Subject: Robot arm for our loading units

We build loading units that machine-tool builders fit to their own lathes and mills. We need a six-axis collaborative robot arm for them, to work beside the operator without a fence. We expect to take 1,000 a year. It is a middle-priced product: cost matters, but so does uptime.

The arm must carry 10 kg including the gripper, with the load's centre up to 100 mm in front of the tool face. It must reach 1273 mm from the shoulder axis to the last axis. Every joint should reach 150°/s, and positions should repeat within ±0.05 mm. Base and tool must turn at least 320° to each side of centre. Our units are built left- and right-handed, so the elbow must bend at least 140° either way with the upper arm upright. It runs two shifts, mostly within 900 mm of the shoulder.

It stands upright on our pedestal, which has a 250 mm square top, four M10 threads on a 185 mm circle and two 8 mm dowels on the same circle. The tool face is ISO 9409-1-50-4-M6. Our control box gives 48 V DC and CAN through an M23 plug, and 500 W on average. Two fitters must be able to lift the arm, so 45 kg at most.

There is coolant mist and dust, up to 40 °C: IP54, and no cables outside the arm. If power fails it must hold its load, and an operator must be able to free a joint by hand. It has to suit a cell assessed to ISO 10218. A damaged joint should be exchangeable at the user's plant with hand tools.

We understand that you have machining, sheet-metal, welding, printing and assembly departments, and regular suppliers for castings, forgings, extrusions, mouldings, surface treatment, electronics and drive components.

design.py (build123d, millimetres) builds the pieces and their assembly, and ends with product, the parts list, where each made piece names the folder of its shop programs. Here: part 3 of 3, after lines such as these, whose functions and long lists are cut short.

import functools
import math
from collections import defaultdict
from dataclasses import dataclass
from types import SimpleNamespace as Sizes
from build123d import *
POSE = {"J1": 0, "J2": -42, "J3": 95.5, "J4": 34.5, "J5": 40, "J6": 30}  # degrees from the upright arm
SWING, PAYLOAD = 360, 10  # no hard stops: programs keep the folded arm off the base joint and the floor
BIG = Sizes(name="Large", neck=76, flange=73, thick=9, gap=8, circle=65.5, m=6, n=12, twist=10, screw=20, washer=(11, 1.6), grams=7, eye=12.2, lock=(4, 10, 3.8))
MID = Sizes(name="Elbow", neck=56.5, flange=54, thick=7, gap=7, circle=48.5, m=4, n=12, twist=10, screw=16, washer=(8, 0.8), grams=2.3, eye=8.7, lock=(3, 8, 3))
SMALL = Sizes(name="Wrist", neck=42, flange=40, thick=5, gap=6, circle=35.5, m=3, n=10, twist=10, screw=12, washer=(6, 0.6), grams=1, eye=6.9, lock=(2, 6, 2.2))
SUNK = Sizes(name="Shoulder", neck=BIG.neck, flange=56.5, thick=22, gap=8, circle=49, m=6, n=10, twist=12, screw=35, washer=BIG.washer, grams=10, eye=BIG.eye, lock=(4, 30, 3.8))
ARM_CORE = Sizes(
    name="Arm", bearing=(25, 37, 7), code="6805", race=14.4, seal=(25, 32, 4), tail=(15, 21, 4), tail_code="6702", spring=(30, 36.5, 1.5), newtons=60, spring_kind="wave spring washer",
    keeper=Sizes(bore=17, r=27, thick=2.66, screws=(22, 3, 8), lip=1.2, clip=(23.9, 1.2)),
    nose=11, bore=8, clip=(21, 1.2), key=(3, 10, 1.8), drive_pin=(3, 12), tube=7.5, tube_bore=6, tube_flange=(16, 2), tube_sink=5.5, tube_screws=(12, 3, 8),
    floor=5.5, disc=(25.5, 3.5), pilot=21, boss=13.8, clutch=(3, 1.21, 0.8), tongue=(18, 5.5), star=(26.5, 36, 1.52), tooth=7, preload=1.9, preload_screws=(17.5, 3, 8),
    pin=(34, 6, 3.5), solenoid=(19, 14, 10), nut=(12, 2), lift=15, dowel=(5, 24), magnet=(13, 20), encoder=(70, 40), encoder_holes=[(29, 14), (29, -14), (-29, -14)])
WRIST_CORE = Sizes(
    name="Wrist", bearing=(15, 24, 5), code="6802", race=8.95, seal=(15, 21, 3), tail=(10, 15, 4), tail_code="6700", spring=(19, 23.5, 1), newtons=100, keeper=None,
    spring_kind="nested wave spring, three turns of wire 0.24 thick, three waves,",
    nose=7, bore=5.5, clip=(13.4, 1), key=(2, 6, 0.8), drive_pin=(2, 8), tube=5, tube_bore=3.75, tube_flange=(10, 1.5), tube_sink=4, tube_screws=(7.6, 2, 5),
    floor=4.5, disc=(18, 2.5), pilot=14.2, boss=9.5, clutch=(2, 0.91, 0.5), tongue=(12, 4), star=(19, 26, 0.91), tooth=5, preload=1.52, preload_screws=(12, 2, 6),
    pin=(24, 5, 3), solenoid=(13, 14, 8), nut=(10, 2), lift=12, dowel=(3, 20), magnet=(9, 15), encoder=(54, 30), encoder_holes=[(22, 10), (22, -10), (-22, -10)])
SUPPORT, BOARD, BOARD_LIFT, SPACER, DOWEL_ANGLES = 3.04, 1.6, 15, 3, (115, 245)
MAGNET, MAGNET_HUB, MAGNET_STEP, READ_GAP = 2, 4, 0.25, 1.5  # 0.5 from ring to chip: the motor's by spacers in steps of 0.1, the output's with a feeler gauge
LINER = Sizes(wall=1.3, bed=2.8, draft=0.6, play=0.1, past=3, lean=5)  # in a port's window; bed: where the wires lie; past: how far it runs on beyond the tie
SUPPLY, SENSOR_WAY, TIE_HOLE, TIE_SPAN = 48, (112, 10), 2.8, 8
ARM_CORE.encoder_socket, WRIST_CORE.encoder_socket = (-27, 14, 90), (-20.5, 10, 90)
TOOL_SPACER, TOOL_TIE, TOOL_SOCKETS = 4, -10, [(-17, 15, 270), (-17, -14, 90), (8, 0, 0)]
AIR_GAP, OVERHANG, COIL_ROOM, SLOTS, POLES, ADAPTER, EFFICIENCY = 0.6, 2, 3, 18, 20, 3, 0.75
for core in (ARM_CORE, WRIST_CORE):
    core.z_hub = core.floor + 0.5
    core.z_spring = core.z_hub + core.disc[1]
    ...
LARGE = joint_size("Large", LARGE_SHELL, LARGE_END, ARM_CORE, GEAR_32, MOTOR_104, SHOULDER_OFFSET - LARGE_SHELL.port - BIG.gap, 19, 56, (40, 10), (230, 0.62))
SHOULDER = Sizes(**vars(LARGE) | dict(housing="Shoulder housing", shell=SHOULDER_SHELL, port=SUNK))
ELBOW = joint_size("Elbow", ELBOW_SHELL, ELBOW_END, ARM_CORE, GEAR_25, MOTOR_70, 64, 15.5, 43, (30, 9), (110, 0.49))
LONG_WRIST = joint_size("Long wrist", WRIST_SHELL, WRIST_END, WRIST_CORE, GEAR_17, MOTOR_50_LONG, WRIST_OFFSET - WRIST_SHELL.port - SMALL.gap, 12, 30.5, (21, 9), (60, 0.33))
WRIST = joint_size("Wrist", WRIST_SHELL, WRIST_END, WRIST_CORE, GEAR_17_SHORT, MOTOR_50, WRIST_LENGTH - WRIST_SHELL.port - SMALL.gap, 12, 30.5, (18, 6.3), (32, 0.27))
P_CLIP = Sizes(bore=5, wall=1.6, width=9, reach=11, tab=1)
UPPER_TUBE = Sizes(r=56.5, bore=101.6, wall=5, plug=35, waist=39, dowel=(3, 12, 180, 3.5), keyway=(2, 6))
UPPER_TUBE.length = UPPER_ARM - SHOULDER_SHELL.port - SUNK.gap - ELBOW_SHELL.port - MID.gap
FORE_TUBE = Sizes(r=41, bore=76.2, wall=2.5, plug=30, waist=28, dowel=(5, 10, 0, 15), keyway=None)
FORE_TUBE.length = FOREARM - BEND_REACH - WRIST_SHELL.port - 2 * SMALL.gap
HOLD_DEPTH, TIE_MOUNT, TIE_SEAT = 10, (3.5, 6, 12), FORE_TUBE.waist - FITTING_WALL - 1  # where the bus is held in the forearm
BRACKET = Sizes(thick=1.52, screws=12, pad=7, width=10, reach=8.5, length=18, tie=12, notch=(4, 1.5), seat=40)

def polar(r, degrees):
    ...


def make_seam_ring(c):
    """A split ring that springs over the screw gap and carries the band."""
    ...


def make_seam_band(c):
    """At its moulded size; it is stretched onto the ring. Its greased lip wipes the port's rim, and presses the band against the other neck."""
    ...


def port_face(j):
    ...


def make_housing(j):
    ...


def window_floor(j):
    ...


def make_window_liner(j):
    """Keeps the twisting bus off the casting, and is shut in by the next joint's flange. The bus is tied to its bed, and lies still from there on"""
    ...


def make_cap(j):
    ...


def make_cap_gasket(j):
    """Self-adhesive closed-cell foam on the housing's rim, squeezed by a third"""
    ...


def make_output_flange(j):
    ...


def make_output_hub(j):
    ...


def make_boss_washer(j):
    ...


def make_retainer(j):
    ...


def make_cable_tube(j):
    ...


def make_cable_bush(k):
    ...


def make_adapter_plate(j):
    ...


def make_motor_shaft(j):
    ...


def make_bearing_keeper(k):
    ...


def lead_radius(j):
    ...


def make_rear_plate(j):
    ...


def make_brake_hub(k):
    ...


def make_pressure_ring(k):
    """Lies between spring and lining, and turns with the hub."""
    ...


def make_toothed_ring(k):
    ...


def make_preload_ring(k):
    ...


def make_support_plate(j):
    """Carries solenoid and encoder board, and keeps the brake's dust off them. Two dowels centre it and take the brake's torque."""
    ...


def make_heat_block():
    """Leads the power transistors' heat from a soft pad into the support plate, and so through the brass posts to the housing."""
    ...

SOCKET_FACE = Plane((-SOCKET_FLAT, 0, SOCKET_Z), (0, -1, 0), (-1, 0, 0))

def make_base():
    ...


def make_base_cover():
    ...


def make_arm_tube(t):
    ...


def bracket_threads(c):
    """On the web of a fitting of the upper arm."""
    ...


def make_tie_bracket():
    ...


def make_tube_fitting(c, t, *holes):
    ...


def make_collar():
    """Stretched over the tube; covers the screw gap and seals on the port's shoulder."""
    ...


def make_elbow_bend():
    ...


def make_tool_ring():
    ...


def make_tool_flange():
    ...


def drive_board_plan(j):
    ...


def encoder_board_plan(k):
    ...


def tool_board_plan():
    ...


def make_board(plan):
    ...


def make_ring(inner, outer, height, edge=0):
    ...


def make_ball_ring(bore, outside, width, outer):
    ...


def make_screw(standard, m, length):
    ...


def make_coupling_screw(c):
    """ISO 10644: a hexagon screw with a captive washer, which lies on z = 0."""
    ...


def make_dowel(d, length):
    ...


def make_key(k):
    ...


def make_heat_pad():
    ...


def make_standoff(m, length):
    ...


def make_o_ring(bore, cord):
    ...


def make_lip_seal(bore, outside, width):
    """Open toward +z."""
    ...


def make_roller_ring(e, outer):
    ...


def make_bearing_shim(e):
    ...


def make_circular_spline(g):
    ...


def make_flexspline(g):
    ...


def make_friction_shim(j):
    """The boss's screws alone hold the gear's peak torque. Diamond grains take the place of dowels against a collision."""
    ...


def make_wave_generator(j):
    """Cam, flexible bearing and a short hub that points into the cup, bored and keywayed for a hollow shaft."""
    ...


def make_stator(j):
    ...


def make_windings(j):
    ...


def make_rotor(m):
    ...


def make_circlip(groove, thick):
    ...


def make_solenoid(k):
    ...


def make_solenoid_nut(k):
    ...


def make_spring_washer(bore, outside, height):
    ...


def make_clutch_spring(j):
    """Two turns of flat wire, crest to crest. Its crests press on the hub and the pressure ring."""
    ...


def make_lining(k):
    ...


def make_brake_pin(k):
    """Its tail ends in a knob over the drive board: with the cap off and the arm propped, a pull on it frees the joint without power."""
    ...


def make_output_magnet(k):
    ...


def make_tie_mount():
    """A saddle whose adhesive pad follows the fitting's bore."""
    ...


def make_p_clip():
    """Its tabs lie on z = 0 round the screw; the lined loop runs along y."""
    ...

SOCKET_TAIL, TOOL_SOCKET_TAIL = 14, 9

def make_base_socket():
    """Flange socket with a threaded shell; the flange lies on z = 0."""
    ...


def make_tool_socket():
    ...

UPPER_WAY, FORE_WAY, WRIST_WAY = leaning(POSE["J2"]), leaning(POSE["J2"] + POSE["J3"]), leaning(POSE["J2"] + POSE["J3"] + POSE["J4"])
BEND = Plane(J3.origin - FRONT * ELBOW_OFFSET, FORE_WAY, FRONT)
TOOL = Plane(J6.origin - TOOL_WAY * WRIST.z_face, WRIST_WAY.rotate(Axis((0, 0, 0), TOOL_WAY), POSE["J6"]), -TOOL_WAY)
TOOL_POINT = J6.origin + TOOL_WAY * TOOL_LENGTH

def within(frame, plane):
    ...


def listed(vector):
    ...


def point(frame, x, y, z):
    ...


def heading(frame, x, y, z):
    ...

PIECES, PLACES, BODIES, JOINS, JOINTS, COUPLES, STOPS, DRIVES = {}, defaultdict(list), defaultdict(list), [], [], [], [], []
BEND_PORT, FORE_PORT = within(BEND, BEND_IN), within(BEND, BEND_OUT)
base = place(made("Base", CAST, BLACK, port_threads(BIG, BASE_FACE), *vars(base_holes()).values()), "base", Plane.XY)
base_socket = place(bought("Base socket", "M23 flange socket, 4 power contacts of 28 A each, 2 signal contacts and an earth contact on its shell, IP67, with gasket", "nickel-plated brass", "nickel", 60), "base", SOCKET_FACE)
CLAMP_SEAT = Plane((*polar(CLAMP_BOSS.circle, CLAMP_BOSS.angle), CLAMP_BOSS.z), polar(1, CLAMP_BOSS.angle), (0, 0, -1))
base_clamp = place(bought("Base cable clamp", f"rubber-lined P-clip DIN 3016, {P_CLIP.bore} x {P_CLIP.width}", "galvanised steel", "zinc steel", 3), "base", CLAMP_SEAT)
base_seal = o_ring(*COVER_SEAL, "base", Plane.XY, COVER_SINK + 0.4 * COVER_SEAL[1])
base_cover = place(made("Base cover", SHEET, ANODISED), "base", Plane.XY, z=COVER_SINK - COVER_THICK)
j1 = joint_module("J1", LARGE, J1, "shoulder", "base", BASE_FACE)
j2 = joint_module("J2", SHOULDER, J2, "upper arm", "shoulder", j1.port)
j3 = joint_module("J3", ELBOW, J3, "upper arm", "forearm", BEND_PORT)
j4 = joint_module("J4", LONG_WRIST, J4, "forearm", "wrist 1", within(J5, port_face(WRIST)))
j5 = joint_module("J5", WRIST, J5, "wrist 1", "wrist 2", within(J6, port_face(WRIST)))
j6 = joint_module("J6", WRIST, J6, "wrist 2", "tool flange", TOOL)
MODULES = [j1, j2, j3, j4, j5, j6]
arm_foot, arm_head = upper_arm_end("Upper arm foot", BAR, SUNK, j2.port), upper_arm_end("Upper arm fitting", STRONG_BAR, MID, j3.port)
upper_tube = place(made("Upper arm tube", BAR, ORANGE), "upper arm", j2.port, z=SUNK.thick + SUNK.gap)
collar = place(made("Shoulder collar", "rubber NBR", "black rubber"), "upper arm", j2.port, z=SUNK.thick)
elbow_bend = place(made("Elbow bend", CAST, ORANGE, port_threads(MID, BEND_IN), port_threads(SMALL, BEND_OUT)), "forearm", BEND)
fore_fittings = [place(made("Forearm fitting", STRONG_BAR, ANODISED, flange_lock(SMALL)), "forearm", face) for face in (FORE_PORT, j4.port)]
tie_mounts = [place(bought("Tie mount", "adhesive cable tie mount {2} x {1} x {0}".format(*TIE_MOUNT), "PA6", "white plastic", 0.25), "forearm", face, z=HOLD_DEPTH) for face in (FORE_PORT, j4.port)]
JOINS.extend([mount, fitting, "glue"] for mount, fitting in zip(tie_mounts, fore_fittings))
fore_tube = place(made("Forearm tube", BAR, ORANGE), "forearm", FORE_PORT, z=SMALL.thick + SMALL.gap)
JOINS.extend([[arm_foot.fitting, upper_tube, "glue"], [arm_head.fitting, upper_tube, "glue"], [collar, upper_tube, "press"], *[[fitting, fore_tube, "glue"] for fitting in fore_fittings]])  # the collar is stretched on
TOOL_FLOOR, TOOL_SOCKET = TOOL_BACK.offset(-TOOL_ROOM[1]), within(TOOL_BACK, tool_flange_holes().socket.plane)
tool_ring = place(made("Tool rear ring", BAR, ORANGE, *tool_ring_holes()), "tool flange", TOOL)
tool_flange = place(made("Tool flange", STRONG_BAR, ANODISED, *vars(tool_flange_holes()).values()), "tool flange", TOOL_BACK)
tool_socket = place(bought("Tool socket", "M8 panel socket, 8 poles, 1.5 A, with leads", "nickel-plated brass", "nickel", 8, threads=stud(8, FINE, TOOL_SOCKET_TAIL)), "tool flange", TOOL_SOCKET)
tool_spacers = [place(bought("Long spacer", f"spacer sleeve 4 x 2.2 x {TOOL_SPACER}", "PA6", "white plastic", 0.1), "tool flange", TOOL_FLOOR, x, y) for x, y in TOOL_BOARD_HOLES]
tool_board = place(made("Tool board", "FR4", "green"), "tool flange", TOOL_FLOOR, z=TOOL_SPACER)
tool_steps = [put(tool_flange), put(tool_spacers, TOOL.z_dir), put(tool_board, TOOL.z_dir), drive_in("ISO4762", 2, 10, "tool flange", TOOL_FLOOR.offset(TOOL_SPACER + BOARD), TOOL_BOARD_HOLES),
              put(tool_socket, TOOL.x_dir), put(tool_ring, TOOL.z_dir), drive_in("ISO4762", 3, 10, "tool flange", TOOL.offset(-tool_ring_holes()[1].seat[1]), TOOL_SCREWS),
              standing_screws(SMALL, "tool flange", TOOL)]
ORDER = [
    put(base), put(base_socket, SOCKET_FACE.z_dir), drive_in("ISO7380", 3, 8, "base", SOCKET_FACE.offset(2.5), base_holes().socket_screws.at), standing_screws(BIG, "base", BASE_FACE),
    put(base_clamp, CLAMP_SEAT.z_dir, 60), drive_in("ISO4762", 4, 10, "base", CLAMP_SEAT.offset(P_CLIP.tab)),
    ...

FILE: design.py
# ================================================================ wiring
# Supply: 48 V from the control box at the base socket, behind the box's 25 A breaker: 10.4 A on average. The box limits it to 40 A, which it gives for moments.
# Each pole has two of the socket's 28 A contacts, bridged by its wire. The socket's shell earths the arm.
# Stop: the box brakes the arm by its motors, then opens the supply and leaves its braking resistor across the bus, which takes what a moving joint feeds back.
# Power lost in motion: under 41 V each drive brakes by its own motor, lives on what that gives back down to 15 V, and lets its pin fall under 300 rpm.
# A timer on the board cuts the solenoid off in hardware after a second, whatever the processor does.
# Bus: 48 V, ground and a twisted CAN pair from board to board, through each cable tube and port; 120 ohms end it on the tool board.
# The wires are fine-stranded PTFE and lie loose in the tubes. Each drive stores which turn it stands on, and keeps within one turn each way of where they lie straight.
# A twisting length ends at a clamp or tie on both sides of its joint. Where it comes out into a port, it is tied to the window's liner before it reaches any metal edge.
# Fuses: the bus is AWG12 up to the elbow. Where it gets thinner it leaves the board through a slow fuse: 10 A for AWG18, 6.3 A for AWG22. The brake's leads have one of 0.5 A.
# What the terminals bear, and their peak amps: the bus at J1 and J2 41 and 40, into J3 60 and 40; the motors of J1 and J2 41 and 35, of J3 24 and 23, of the wrist 17 and 10.
# Each drive board makes 12 V (1 A, gate drivers), 5 V (2 A, encoders) and 3.3 V (0.6 A, logic). Its three half bridges feed the motor leads at J5,
# a transistor with its diode the brake leads at J6, and both encoders answer over the link at J7. The tool board gives the tool socket 12 or 24 V at 0.8 A.
MOTOR_LEADS = {"Large": ("AWG10 PTFE flex", 3.6, 1), "Elbow": ("AWG14 PTFE flex", 2.4, 2.7), "Wrist": ("AWG22 silicone", 1.7, 2.7)}  # diameter, and how many of them the leads swing out over the rear plate
ENCODER_LINK = {"+5V": "red", "GND": "black", "SCK": "yellow", "MISO": "green", "MOSI": "blue", "CS_MOTOR": "white", "CS_OUT": "grey"}
TOOL_LINK = {"GND": "white", "VTOOL": "brown", "IO0": "green", "IO1": "yellow", "IO2": "grey", "IO3": "pink", "AI0": "blue", "AI1": "red"}
LEAD_LENGTHS = {"Large": (72, 42, 50), "Elbow": (68, 30, 41), "Wrist": (57, 26, 33)}  # motor, brake, encoders


def board_top(j):
    return j.shell.rear + j.core.z_board + BOARD


def tie(on, frame, x, z):
    return {"tie": on, "at": point(frame, x, 0, z), "along": heading(frame, -1, 0, 0)}


def bus_pins(j, side):
    """Plus and minus of a drive board's bus terminal. The XT60 that feeds the elbow has its minus on pin 1."""
    return (2, 1) if j.name == ELBOW.name and side == "port" else (1, 2)


def board_end(a, refs, side, x, way):
    """Where a bus section ends on a drive board; way: from the far side of the joint to the tie."""
    j, board = a.size, a.size.shell.board
    entry = heading(a.frame, *polar(1, board.sockets[int(refs[0][1]) - 1][2]), 0)
    return Sizes(plugs=[{"board": a.board, "ref": refs[0], "out": entry}, {"board": a.board, "ref": refs[1], "keyed": "both CAN sockets carry the same pair"}], pins=bus_pins(j, side),
                 hold=tie(a.board, a.frame, x, board_top(j) + j.core.tube / 2.5), net="+48V_OUT" if board.fuse and side == board.onward else "+48V", way=[point(a.frame, x, 0, z) for x, z in way])


def through_tube(a):
    """Up the cable tube, and in an easy arch down to the tie."""
    j, x = a.size, a.size.shell.board.ties[0]
    return board_end(a, ("J1", "J2"), "tube", x, [(0, j.z_face + 3), (0, board_top(j) - 2), (x / 3, board_top(j) - x / 3)])


def through_port(a):
    """Up from the port's window to the tie; from its mouth, unless a liner holds the wires."""
    j, (bottom, width), x, rise = a.size, a.size.shell.way, a.size.shell.board.ties[1], a.size.shell.window[1]
    riser = bottom + width / 3
    window = [] if hasattr(a, "liner") else [(port_face(j).origin.X - 3, min(rise, UPPER_TUBE.waist - 12)), (riser + 3, rise)]
    return board_end(a, ("J3", "J4"), "port", x, [*window, (riser, j.shell.rear + j.core.floor), (riser, board_top(j) - 2)])


def later(end, coupled):
    """A tail that hangs from its piece on the bench. It is drawn through as the two pieces are offered up, and plugged in once they are coupled."""
    for entry in (*end.plugs, end.hold):
        entry["after"] = coupled
    return end


def in_tube(way, lift, *mounts):
    """The ties at both ends of a tube. mounts: copy, its frame, and x and z of the face that the wires lie on."""
    return {name: {"tie": mount, "at": point(frame, x - lift, 0, z), "along": listed(way)} for name, (mount, frame, x, z) in zip(("near", "far"), mounts)}


def on_liner(a, lift):
    return {"liner": tie(a.liner, within(a.frame, window_floor(a.size)), a.size.shell.window[1], LINER.bed + lift)}


def bus(name, after, size, amps, a, b, tails, trunk, holds=None):
    """One section: a power pair and a twisted CAN pair, laid up together between the outer holds. tails: power and CAN at a, then at b; trunk: lengths, points and holds."""
    lengths = dict(zip(("a", "a_can", "b", "b_can"), tails))
    pairs = [("", a.pins, b.pins, [(">".join(dict.fromkeys((a.net, b.net))), f"{size} PTFE flex red", amps), ("GND", f"{size} PTFE flex black", amps)]),
             ("_can", (1, 2), (1, 2), [("CANH", "AWG26 PTFE flex white", 0.05), ("CANL", "AWG26 PTFE flex blue", 0.05)])]
    return {"name": f"{name} bus", "after": after, "ends": dict(zip(lengths, (*a.plugs, *b.plugs))), "holds": {"a_tie": a.hold, "b_tie": b.hold, **(holds or {})},
            "runs": [{"via": ["a_tie", trunk[0], *a.way[::-1], *trunk[1:], *b.way, "b_tie"], "cover": "twisted"},
                     *[{"via": [end, length, f"{end[0]}_tie"], **({"cover": "twisted"} if "can" in end else {})} for end, length in lengths.items()]],
            "wires": [[net, f"a{pair}.{start}", f"b{pair}.{end}", *wire] for pair, starts, ends, wires in pairs for start, end, (net, *wire) in zip(starts, ends, wires)]}


def link(name, after, length, start, end, way, wires):
    return {"name": name, "after": after, "ends": {"from": start, "to": end}, "runs": [{"via": ["from", length, *way, "to"], "dressed": bool(way)}],
            "wires": [[net, f"from.{pin}", f"to.{pin}", size, amps] for pin, (net, size, amps) in enumerate(wires, 1)]}


def joint_leads(a):
    """Motor, brake and encoder leads: they rise through the notches outside the toothed ring."""
    j, s, k = a.size, a.size.shell, a.size.core
    at, toward, top, (size, d, swing) = functools.partial(point, a.frame), functools.partial(heading, a.frame), board_top(j), MOTOR_LEADS[s.name]
    motor, sensors, deck = s.board.notches[0] + 1.5 * d, s.board.notches[1] + 4, s.rear + k.z_support + SUPPORT
    brake, encoder = polar(sensors, SENSOR_WAY[0] - 1.5), polar(sensors, SENSOR_WAY[0] + 2)
    lengths, bow = LEAD_LENGTHS[s.name], [at(0, 2.7 * d - motor + y, top - d + z) for y, z in (polar(2.7 * d, angle) for angle in (180, 135, 90))]
    return [link(f"{a.name} motor", a.board, lengths[0], {"on": a.windings, "by": "lead", "at": at(0, -lead_radius(j), s.rear - COIL_ROOM), "out": toward(0, 0, 1), "row": toward(1, 0, 0), "pitch": d},
                 {"board": a.board, "ref": "J5"}, [at(0, -lead_radius(j) - swing * d, s.rear - COIL_ROOM + 3.2 * d), at(0, -(motor + k.star[1] + 3 * d) / 2, s.rear + k.z_star), *bow],
                 [(net, f"{size} {colour}", j.motor.amps) for net, colour in zip("UVW", ("yellow", "green", "blue"))]),
            link(f"{a.name} brake", a.board, lengths[1], {"on": a.solenoid, "by": "lead", "at": at(-k.solenoid[0] / 2, k.pin[0], deck + 8), "out": toward(-1, 0, 0), "row": toward(0, 0, 1), "pitch": 1},
                 {"board": a.board, "ref": "J6"}, [at(*brake, top - 4), at(*brake, top + 1)], [("+48V_BRAKE", "AWG26 PTFE red", 0.05), ("BRAKE", "AWG26 PTFE black", 0.05)]),
            link(f"{a.name} encoders", a.board, lengths[2], {"board": a.encoder, "ref": "J1"}, {"board": a.board, "ref": "J7"}, [at(*encoder, top - 5), at(*encoder, top + 1)],
                 [(net, f"AWG30 PTFE {colour}", 0.12) for net, colour in ENCODER_LINK.items()])]


BASE_END = Sizes(plugs=[{"on": base_socket, "by": "solder", "at": point(SOCKET_FACE, 0, y, -SOCKET_TAIL), "out": [1, 0, 0], "row": [0, 1, 0], "pitch": 5} for y in (0, 6)], pins=(1, 2), net="+48V", way=[],
                 hold={"by": base_clamp, "at": point(CLAMP_SEAT, -P_CLIP.reach, 0, P_CLIP.bore / 2 + P_CLIP.wall), "along": listed(CLAMP_SEAT.y_dir)})
TOOL_END = Sizes(plugs=[{"board": tool_board, "ref": "J1", "out": listed(-TOOL.y_dir)}, {"board": tool_board, "ref": "J2"}], pins=(1, 2), net="+48V", way=[point(TOOL, 0, 0, -6)],
                 hold=tie(tool_board, TOOL_FLOOR, TOOL_TIE, TOOL_SPACER + BOARD + 2))

HARNESSES = [
    bus("Base", "@J1", "AWG12", 10.4, BASE_END, through_tube(j1), (44, 45, 17, 26), [345, [0, 38, 30], [15, 10, 32], [0, 0, 55]]),
    bus("Shoulder", j1.liner, "AWG12", 7.3, through_port(j1), later(through_tube(j2), "@J2"), (24, 24, 17, 26), [65, "liner", 296], on_liner(j1, 3)),
    bus("Upper arm", "@fitting", "AWG12", 4.2, later(through_port(j2), "@upper arm"), later(through_port(j3), "@J3"), (24, 24, 20, 22), [128, "near", 377, "far", 102],
        in_tube(UPPER_WAY, 3, *[(end.bracket, end.seat, -BRACKET.reach - BRACKET.thick, -BRACKET.tie) for end in (arm_foot, arm_head)])),
    bus("Forearm", tie_mounts[1], "AWG18", 2.4, later(through_tube(j3), "@forearm"), later(through_port(j4), "@J4"), (16, 24, 15, 21), [353, point(BEND, 15, 0, 5), "near", 468, "far", 80],
        in_tube(FORE_WAY, 2.1, *[(mount, face, TIE_SEAT - TIE_MOUNT[0], HOLD_DEPTH) for mount, face in zip(tie_mounts, (FORE_PORT, j4.port))])),
    bus("Wrist 1", j5.liner, "AWG22", 1.6, later(through_tube(j4), "@J5"), through_port(j5), (12, 22, 15, 21), [190, "liner", 55], on_liner(j5, 1.4)),
    bus("Wrist 2", j6.liner, "AWG22", 1, later(through_tube(j5), "@J6"), through_port(j6), (12, 22, 15, 21), [165, "liner", 55], on_liner(j6, 1.4)),
    bus("Tool", tool_socket, "AWG22", 0.5, later(through_tube(j6), "@tool"), TOOL_END, (12, 22, 12, 13), [165]),
    link("Tool link", tool_socket, 20, {"on": tool_socket, "by": "lead", "at": point(TOOL_SOCKET, 0, 0, -TOOL_SOCKET_TAIL), "out": listed(-TOOL.x_dir), "row": listed(TOOL.y_dir), "pitch": 0.75},
         {"board": tool_board, "ref": "J3", "fitted_in_place": True}, [], [(net, f"AWG30 PTFE {colour}", 0.8 if net in ("GND", "VTOOL") else 0.1) for net, colour in TOOL_LINK.items()]),
    *[harness for a in MODULES for harness in joint_leads(a)]]


def copies(name, piece):
    return [location * piece for location in PLACES[name]]


if __name__ == "__main__":
    assembly = Compound(children=[
        *copies("Base", make_base()),  # Base
        *copies("Base socket", make_base_socket()),  # Base socket
        *copies("Base cable clamp", make_p_clip()),  # Base cable clamp
        *copies("Base cover", make_base_cover()),  # Base cover
        *copies("Spacer", make_ring(1.1, 2, SPACER)),  # Spacer
        *copies("Upper arm foot", make_tube_fitting(SUNK, UPPER_TUBE, bracket_threads(SUNK))),  # Upper arm foot
        *copies("Upper arm tube", make_arm_tube(UPPER_TUBE)),  # Upper arm tube
        *copies("Upper arm fitting", make_tube_fitting(MID, UPPER_TUBE, bracket_threads(MID))),  # Upper arm fitting
        *copies("Tie bracket", make_tie_bracket()),  # Tie bracket
        *copies("Shoulder housing", make_housing(SHOULDER)),  # Shoulder housing
        *copies("Shoulder collar", make_collar()),  # Shoulder collar
        *copies("Elbow bend", make_elbow_bend()),  # Elbow bend
        *copies("Forearm fitting", make_tube_fitting(SMALL, FORE_TUBE)),  # Forearm fitting
        *copies("Tie mount", make_tie_mount()),  # Tie mount
        *copies("Forearm tube", make_arm_tube(FORE_TUBE)),  # Forearm tube
        *copies("Tool rear ring", make_tool_ring()),  # Tool rear ring
        *copies("Tool flange", make_tool_flange()),  # Tool flange
        *copies("Tool socket", make_tool_socket()),  # Tool socket
        *copies("Long spacer", make_ring(1.1, 2, TOOL_SPACER)),  # Long spacer
        *copies("Tool board", make_board(tool_board_plan())),  # Tool board
        *copies("Large housing", make_housing(LARGE)),  # Large housing
        *copies("Large window liner", make_window_liner(LARGE)),  # Large window liner
        *copies("Large stator", make_stator(LARGE)),  # Large stator
        *copies("Large windings", make_windings(LARGE)),  # Large windings
        *copies("Large rotor", make_rotor(LARGE.motor)),  # Large rotor
        *copies("Large motor shaft", make_motor_shaft(LARGE)),  # Large motor shaft
        *copies("Large adapter plate", make_adapter_plate(LARGE)),  # Large adapter plate
        *copies("Large wave generator", make_wave_generator(LARGE)),  # Large wave generator
        *copies("Large circular spline", make_circular_spline(LARGE.gear)),  # Large circular spline
        *copies("Large rear plate", make_rear_plate(LARGE)),  # Large rear plate
        *copies("Large output hub", make_output_hub(LARGE)),  # Large output hub
        *copies("Large roller bearing outer ring", make_roller_ring(LARGE.end, outer=True)),  # Large roller bearing outer ring
        *copies("Large roller bearing inner ring", make_roller_ring(LARGE.end, outer=False)),  # Large roller bearing inner ring
        *copies("Large flexspline", make_flexspline(LARGE.gear)),  # Large flexspline
        *copies("Large friction shim", make_friction_shim(LARGE)),  # Large friction shim
        *copies("Large bearing shim", make_bearing_shim(LARGE.end)),  # Large bearing shim
        *copies("Large boss washer", make_boss_washer(LARGE)),  # Large boss washer
        *copies("Large retainer", make_retainer(LARGE)),  # Large retainer
        *copies("Large output seal", make_lip_seal(*LARGE.end.seal)),  # Large output seal
        *copies("Large output flange", make_output_flange(LARGE)),  # Large output flange
        *copies("Large cable tube", make_cable_tube(LARGE)),  # Large cable tube
        *copies("Large clutch spring", make_clutch_spring(LARGE)),  # Large clutch spring
        *copies("Large support plate", make_support_plate(LARGE)),  # Large support plate
        *copies("Large drive board", make_board(drive_board_plan(LARGE))),  # Large drive board
        *copies("Large seam ring", make_seam_ring(BIG)),  # Large seam ring
        *copies("Large seam band", make_seam_band(BIG)),  # Large seam band
        *copies("Large cap gasket", make_cap_gasket(LARGE)),  # Large cap gasket
        *copies("Large cap", make_cap(LARGE)),  # Large cap
        *copies("Elbow housing", make_housing(ELBOW)),  # Elbow housing
        *copies("Elbow stator", make_stator(ELBOW)),  # Elbow stator
        *copies("Elbow windings", make_windings(ELBOW)),  # Elbow windings
        *copies("Elbow rotor", make_rotor(ELBOW.motor)),  # Elbow rotor
        *copies("Elbow motor shaft", make_motor_shaft(ELBOW)),  # Elbow motor shaft
        *copies("Elbow adapter plate", make_adapter_plate(ELBOW)),  # Elbow adapter plate
        *copies("Elbow wave generator", make_wave_generator(ELBOW)),  # Elbow wave generator
        *copies("Elbow circular spline", make_circular_spline(ELBOW.gear)),  # Elbow circular spline
        *copies("Elbow rear plate", make_rear_plate(ELBOW)),  # Elbow rear plate
        *copies("Elbow output hub", make_output_hub(ELBOW)),  # Elbow output hub
        *copies("Elbow roller bearing outer ring", make_roller_ring(ELBOW.end, outer=True)),  # Elbow roller bearing outer ring
        *copies("Elbow roller bearing inner ring", make_roller_ring(ELBOW.end, outer=False)),  # Elbow roller bearing inner ring
        *copies("Elbow flexspline", make_flexspline(ELBOW.gear)),  # Elbow flexspline
        *copies("Elbow friction shim", make_friction_shim(ELBOW)),  # Elbow friction shim
        *copies("Elbow bearing shim", make_bearing_shim(ELBOW.end)),  # Elbow bearing shim
        *copies("Elbow boss washer", make_boss_washer(ELBOW)),  # Elbow boss washer
        *copies("Elbow retainer", make_retainer(ELBOW)),  # Elbow retainer
        *copies("Elbow output seal", make_lip_seal(*ELBOW.end.seal)),  # Elbow output seal
        *copies("Elbow output flange", make_output_flange(ELBOW)),  # Elbow output flange
        *copies("Elbow cable tube", make_cable_tube(ELBOW)),  # Elbow cable tube
        *copies("Elbow clutch spring", make_clutch_spring(ELBOW)),  # Elbow clutch spring
        *copies("Elbow support plate", make_support_plate(ELBOW)),  # Elbow support plate
        *copies("Elbow drive board", make_board(drive_board_plan(ELBOW))),  # Elbow drive board
        *copies("Elbow seam ring", make_seam_ring(MID)),  # Elbow seam ring
        *copies("Elbow seam band", make_seam_band(MID)),  # Elbow seam band
        *copies("Elbow cap gasket", make_cap_gasket(ELBOW)),  # Elbow cap gasket
        *copies("Elbow cap", make_cap(ELBOW)),  # Elbow cap
        *copies("Arm shaft seal", make_lip_seal(*ARM_CORE.seal)),  # Arm shaft seal
        *copies("Arm circlip", make_circlip(*ARM_CORE.clip)),  # Arm circlip
        *copies("Bearing circlip", make_circlip(*ARM_CORE.keeper.clip)),  # Bearing circlip
        *copies("Bearing keeper", make_bearing_keeper(ARM_CORE)),  # Bearing keeper
        *copies("Arm wave spring", make_spring_washer(*ARM_CORE.spring)),  # Arm wave spring
        *copies("Arm brake hub", make_brake_hub(ARM_CORE)),  # Arm brake hub
        *copies("Arm toothed ring", make_toothed_ring(ARM_CORE)),  # Arm toothed ring
        *copies("Arm preload ring", make_preload_ring(ARM_CORE)),  # Arm preload ring
        *copies("Arm motor encoder ring", make_ring(*ARM_CORE.magnet, MAGNET)),  # Arm motor encoder ring
        *copies("Arm brake solenoid", make_solenoid(ARM_CORE)),  # Arm brake solenoid
        *copies("Arm brake pin", make_brake_pin(ARM_CORE)),  # Arm brake pin
        *copies("Arm solenoid nut", make_solenoid_nut(ARM_CORE)),  # Arm solenoid nut
        *copies("Arm key", make_key(ARM_CORE)),  # Arm key
        *copies("Arm pressure ring", make_pressure_ring(ARM_CORE)),  # Arm pressure ring
        *copies("Arm friction washer", make_lining(ARM_CORE)),  # Arm friction washer
        *copies("Arm encoder board", make_board(encoder_board_plan(ARM_CORE))),  # Arm encoder board
        *copies("Arm output encoder ring", make_output_magnet(ARM_CORE)),  # Arm output encoder ring
        *copies("Arm cable bush", make_cable_bush(ARM_CORE)),  # Arm cable bush
        *copies("Heat block", make_heat_block()),  # Heat block
        *copies("Heat pad", make_heat_pad()),  # Heat pad
        *copies("Long wrist housing", make_housing(LONG_WRIST)),  # Long wrist housing
        *copies("Long wrist stator", make_stator(LONG_WRIST)),  # Long wrist stator
        *copies("Long wrist windings", make_windings(LONG_WRIST)),  # Long wrist windings
        *copies("Long wrist rotor", make_rotor(LONG_WRIST.motor)),  # Long wrist rotor
        *copies("Long wrist motor shaft", make_motor_shaft(LONG_WRIST)),  # Long wrist motor shaft
        *copies("Long wrist adapter plate", make_adapter_plate(LONG_WRIST)),  # Long wrist adapter plate
        *copies("Long wrist wave generator", make_wave_generator(LONG_WRIST)),  # Long wrist wave generator
        *copies("Long wrist circular spline", make_circular_spline(LONG_WRIST.gear)),  # Long wrist circular spline
        *copies("Long wrist output hub", make_output_hub(LONG_WRIST)),  # Long wrist output hub
        *copies("Long wrist flexspline", make_flexspline(LONG_WRIST.gear)),  # Long wrist flexspline
        *copies("Long wrist friction shim", make_friction_shim(LONG_WRIST)),  # Long wrist friction shim
        *copies("Long wrist boss washer", make_boss_washer(LONG_WRIST)),  # Long wrist boss washer
        *copies("Long wrist cable tube", make_cable_tube(LONG_WRIST)),  # Long wrist cable tube
        *copies("Long wrist clutch spring", make_clutch_spring(LONG_WRIST)),  # Long wrist clutch spring
        *copies("Wrist shaft seal", make_lip_seal(*WRIST_CORE.seal)),  # Wrist shaft seal
        *copies("Wrist circlip", make_circlip(*WRIST_CORE.clip)),  # Wrist circlip
        *copies("Wrist wave spring", make_spring_washer(*WRIST_CORE.spring)),  # Wrist wave spring
        *copies("Wrist rear plate", make_rear_plate(WRIST)),  # Wrist rear plate
        *copies("Wrist roller bearing outer ring", make_roller_ring(WRIST.end, outer=True)),  # Wrist roller bearing outer ring
        *copies("Wrist roller bearing inner ring", make_roller_ring(WRIST.end, outer=False)),  # Wrist roller bearing inner ring
        *copies("Wrist bearing shim", make_bearing_shim(WRIST.end)),  # Wrist bearing shim
        *copies("Wrist retainer", make_retainer(WRIST)),  # Wrist retainer
        *copies("Wrist output seal", make_lip_seal(*WRIST.end.seal)),  # Wrist output seal
        *copies("Wrist output flange", make_output_flange(WRIST)),  # Wrist output flange
        *copies("Wrist brake hub", make_brake_hub(WRIST_CORE)),  # Wrist brake hub
        *copies("Wrist toothed ring", make_toothed_ring(WRIST_CORE)),  # Wrist toothed ring
        *copies("Wrist preload ring", make_preload_ring(WRIST_CORE)),  # Wrist preload ring
        *copies("Wrist motor encoder ring", make_ring(*WRIST_CORE.magnet, MAGNET)),  # Wrist motor encoder ring
        *copies("Wrist support plate", make_support_plate(WRIST)),  # Wrist support plate
        *copies("Wrist brake solenoid", make_solenoid(WRIST_CORE)),  # Wrist brake solenoid
        *copies("Wrist brake pin", make_brake_pin(WRIST_CORE)),  # Wrist brake pin
        *copies("Wrist solenoid nut", make_solenoid_nut(WRIST_CORE)),  # Wrist solenoid nut
        *copies("Wrist key", make_key(WRIST_CORE)),  # Wrist key
        *copies("Wrist pressure ring", make_pressure_ring(WRIST_CORE)),  # Wrist pressure ring
        *copies("Wrist friction washer", make_lining(WRIST_CORE)),  # Wrist friction washer
        *copies("Wrist encoder board", make_board(encoder_board_plan(WRIST_CORE))),  # Wrist encoder board
        *copies("Wrist output encoder ring", make_output_magnet(WRIST_CORE)),  # Wrist output encoder ring
        *copies("Wrist cable bush", make_cable_bush(WRIST_CORE)),  # Wrist cable bush
        *copies("Wrist drive board", make_board(drive_board_plan(WRIST))),  # Wrist drive board
        *copies("Wrist housing", make_housing(WRIST)),  # Wrist housing
        *copies("Wrist window liner", make_window_liner(WRIST)),  # Wrist window liner
        *copies("Wrist stator", make_stator(WRIST)),  # Wrist stator
        *copies("Wrist windings", make_windings(WRIST)),  # Wrist windings
        *copies("Wrist rotor", make_rotor(WRIST.motor)),  # Wrist rotor
        *copies("Wrist motor shaft", make_motor_shaft(WRIST)),  # Wrist motor shaft
        *copies("Wrist adapter plate", make_adapter_plate(WRIST)),  # Wrist adapter plate
        *copies("Wrist wave generator", make_wave_generator(WRIST)),  # Wrist wave generator
        *copies("Wrist circular spline", make_circular_spline(WRIST.gear)),  # Wrist circular spline
        *copies("Wrist output hub", make_output_hub(WRIST)),  # Wrist output hub
        *copies("Wrist flexspline", make_flexspline(WRIST.gear)),  # Wrist flexspline
        *copies("Wrist friction shim", make_friction_shim(WRIST)),  # Wrist friction shim
        *copies("Wrist boss washer", make_boss_washer(WRIST)),  # Wrist boss washer
        *copies("Wrist cable tube", make_cable_tube(WRIST)),  # Wrist cable tube
        *copies("Wrist clutch spring", make_clutch_spring(WRIST)),  # Wrist clutch spring
        *copies("Wrist seam ring", make_seam_ring(SMALL)),  # Wrist seam ring
        *copies("Wrist seam band", make_seam_band(SMALL)),  # Wrist seam band
        *copies("Wrist cap gasket", make_cap_gasket(WRIST)),  # Wrist cap gasket
        *copies("Wrist cap", make_cap(WRIST)),  # Wrist cap
        *copies("Bearing 6700 inner ring", make_ball_ring(*WRIST_CORE.tail, outer=False)),  # Bearing 6700 inner ring
        *copies("Bearing 6700 outer ring", make_ball_ring(*WRIST_CORE.tail, outer=True)),  # Bearing 6700 outer ring
        *copies("Bearing 6702 inner ring", make_ball_ring(*ARM_CORE.tail, outer=False)),  # Bearing 6702 inner ring
        *copies("Bearing 6702 outer ring", make_ball_ring(*ARM_CORE.tail, outer=True)),  # Bearing 6702 outer ring
        *copies("Bearing 6802 inner ring", make_ball_ring(*WRIST_CORE.bearing, outer=False)),  # Bearing 6802 inner ring
        *copies("Bearing 6802 outer ring", make_ball_ring(*WRIST_CORE.bearing, outer=True)),  # Bearing 6802 outer ring
        *copies("Bearing 6805 inner ring", make_ball_ring(*ARM_CORE.bearing, outer=False)),  # Bearing 6805 inner ring
        *copies("Bearing 6805 outer ring", make_ball_ring(*ARM_CORE.bearing, outer=True)),  # Bearing 6805 outer ring
        *copies("O-ring 120x1.5", make_o_ring(120, 1.5)),  # O-ring 120x1.5
        *copies("O-ring 128x1.5", make_o_ring(128, 1.5)),  # O-ring 128x1.5
        *copies("O-ring 33.5x1.5", make_o_ring(33.5, 1.5)),  # O-ring 33.5x1.5
        *copies("O-ring 39.5x1.5", make_o_ring(39.5, 1.5)),  # O-ring 39.5x1.5
        *copies("O-ring 57.5x1.5", make_o_ring(57.5, 1.5)),  # O-ring 57.5x1.5
        *copies("O-ring 65x1", make_o_ring(65, 1)),  # O-ring 65x1
        *copies("O-ring 77.5x1.5", make_o_ring(77.5, 1.5)),  # O-ring 77.5x1.5
        *copies("O-ring 90x1", make_o_ring(90, 1)),  # O-ring 90x1
        *copies("Standoff M3x10", make_standoff(3, 10)),  # Standoff M3x10
        *copies("Standoff M3x12", make_standoff(3, 12)),  # Standoff M3x12
        *copies("Standoff M3x13", make_standoff(3, 13)),  # Standoff M3x13
        *copies("Standoff M3x15", make_standoff(3, 15)),  # Standoff M3x15
        *copies("Standoff M4x15", make_standoff(4, 15)),  # Standoff M4x15
        *copies("Button screw M3x6", make_screw("ISO7380", 3, 6)),  # Button screw M3x6
        *copies("Button screw M3x8", make_screw("ISO7380", 3, 8)),  # Button screw M3x8
        *copies("Cap screw M2x10", make_screw("ISO4762", 2, 10)),  # Cap screw M2x10
        *copies("Cap screw M2x5", make_screw("ISO4762", 2, 5)),  # Cap screw M2x5
        *copies("Cap screw M2x6", make_screw("ISO4762", 2, 6)),  # Cap screw M2x6
        *copies("Cap screw M2x8", make_screw("ISO4762", 2, 8)),  # Cap screw M2x8
        *copies("Cap screw M3x10", make_screw("ISO4762", 3, 10)),  # Cap screw M3x10
        *copies("Cap screw M3x14", make_screw("ISO4762", 3, 14)),  # Cap screw M3x14
        *copies("Cap screw M3x16", make_screw("ISO4762", 3, 16)),  # Cap screw M3x16
        *copies("Cap screw M3x8", make_screw("ISO4762", 3, 8)),  # Cap screw M3x8
        *copies("Cap screw M4x10", make_screw("ISO4762", 4, 10)),  # Cap screw M4x10
        *copies("Cap screw M4x12", make_screw("ISO4762", 4, 12)),  # Cap screw M4x12
        *copies("Cap screw M4x16", make_screw("ISO4762", 4, 16)),  # Cap screw M4x16
        *copies("Cap screw M4x25", make_screw("ISO4762", 4, 25)),  # Cap screw M4x25
        *copies("Cap screw M4x8", make_screw("ISO4762", 4, 8)),  # Cap screw M4x8
        *copies("Cap screw M5x16", make_screw("ISO4762", 5, 16)),  # Cap screw M5x16
        *copies("Cap screw M5x25", make_screw("ISO4762", 5, 25)),  # Cap screw M5x25
        *copies("Cap screw M6x16", make_screw("ISO4762", 6, 16)),  # Cap screw M6x16
        *copies("Cap screw M6x20", make_screw("ISO4762", 6, 20)),  # Cap screw M6x20
        *copies("Cap screw M8x25", make_screw("ISO4762", 8, 25)),  # Cap screw M8x25
        *copies("Countersunk screw M2x6", make_screw("ISO10642", 2, 6)),  # Countersunk screw M2x6
        *copies("Countersunk screw M3x8", make_screw("ISO10642", 3, 8)),  # Countersunk screw M3x8
        *copies("Countersunk screw M4x10", make_screw("ISO10642", 4, 10)),  # Countersunk screw M4x10
        *copies("Countersunk screw M4x30", make_screw("ISO10642", 4, 30)),  # Countersunk screw M4x30
        *copies("Hexagon screw M3x12", make_coupling_screw(SMALL)),  # Hexagon screw M3x12
        *copies("Hexagon screw M4x16", make_coupling_screw(MID)),  # Hexagon screw M4x16
        *copies("Hexagon screw M6x20", make_coupling_screw(BIG)),  # Hexagon screw M6x20
        *copies("Hexagon screw M6x35", make_coupling_screw(SUNK)),  # Hexagon screw M6x35
        *copies("Set screw M2.5x4", make_screw("ISO4026", 2.5, 4)),  # Set screw M2.5x4
        *copies("Dowel 2x8", make_dowel(2, 8)),  # Dowel 2x8
        *copies("Dowel 3x12", make_dowel(3, 12)),  # Dowel 3x12
        *copies("Dowel 3x20", make_dowel(3, 20)),  # Dowel 3x20
        *copies("Dowel 5x10", make_dowel(5, 10)),  # Dowel 5x10
        *copies("Dowel 5x24", make_dowel(5, 24)),  # Dowel 5x24
        *copies("Dowel 6x12", make_dowel(6, 12)),  # Dowel 6x12
    ])

    product = {
        "name": "Six-axis collaborative arm, 10 kg",
        "yearly": 1000,
        "pieces": PIECES,
        "bodies": dict(BODIES),
        "joins": JOINS,
        "joints": sorted(JOINTS, key=lambda joint: joint["name"] not in POSE),
        "stops": STOPS,
        "couples": COUPLES,
        "drives": DRIVES,
        "tools": [{"on": tool_flange, "at": listed(TOOL_POINT), "payload_kg": PAYLOAD}],
        "harnesses": HARNESSES,
        "order": ORDER,
        "stands": False,
        "mounted": [base],
        "spec": {"grams": 40000, "volts": 48, "watts": 500, "ip": 54, "mates": [[base, "PCD 185"], [tool_flange, "PCD 50"]]},
        "show": [{"move": {"J1": -35, "J2": 52, "J3": -6, "J4": -44, "J5": 50}, "seconds": 1.2},
                 {"move": {"J2": 70, "J3": 14, "J4": -82}, "seconds": 0.8},
                 {"move": {"J2": 52, "J3": -6, "J4": -44}, "seconds": 0.7},
                 {"move": {"J1": 70, "J6": -360}, "seconds": 1.8},
                 {"move": {"J2": 97, "J3": -36, "J4": -59}, "seconds": 0.8},
                 {"move": {"J1": 0, "J2": 0, "J3": 0, "J4": 0, "J5": 0, "J6": 0}, "seconds": 1.8}],
    }
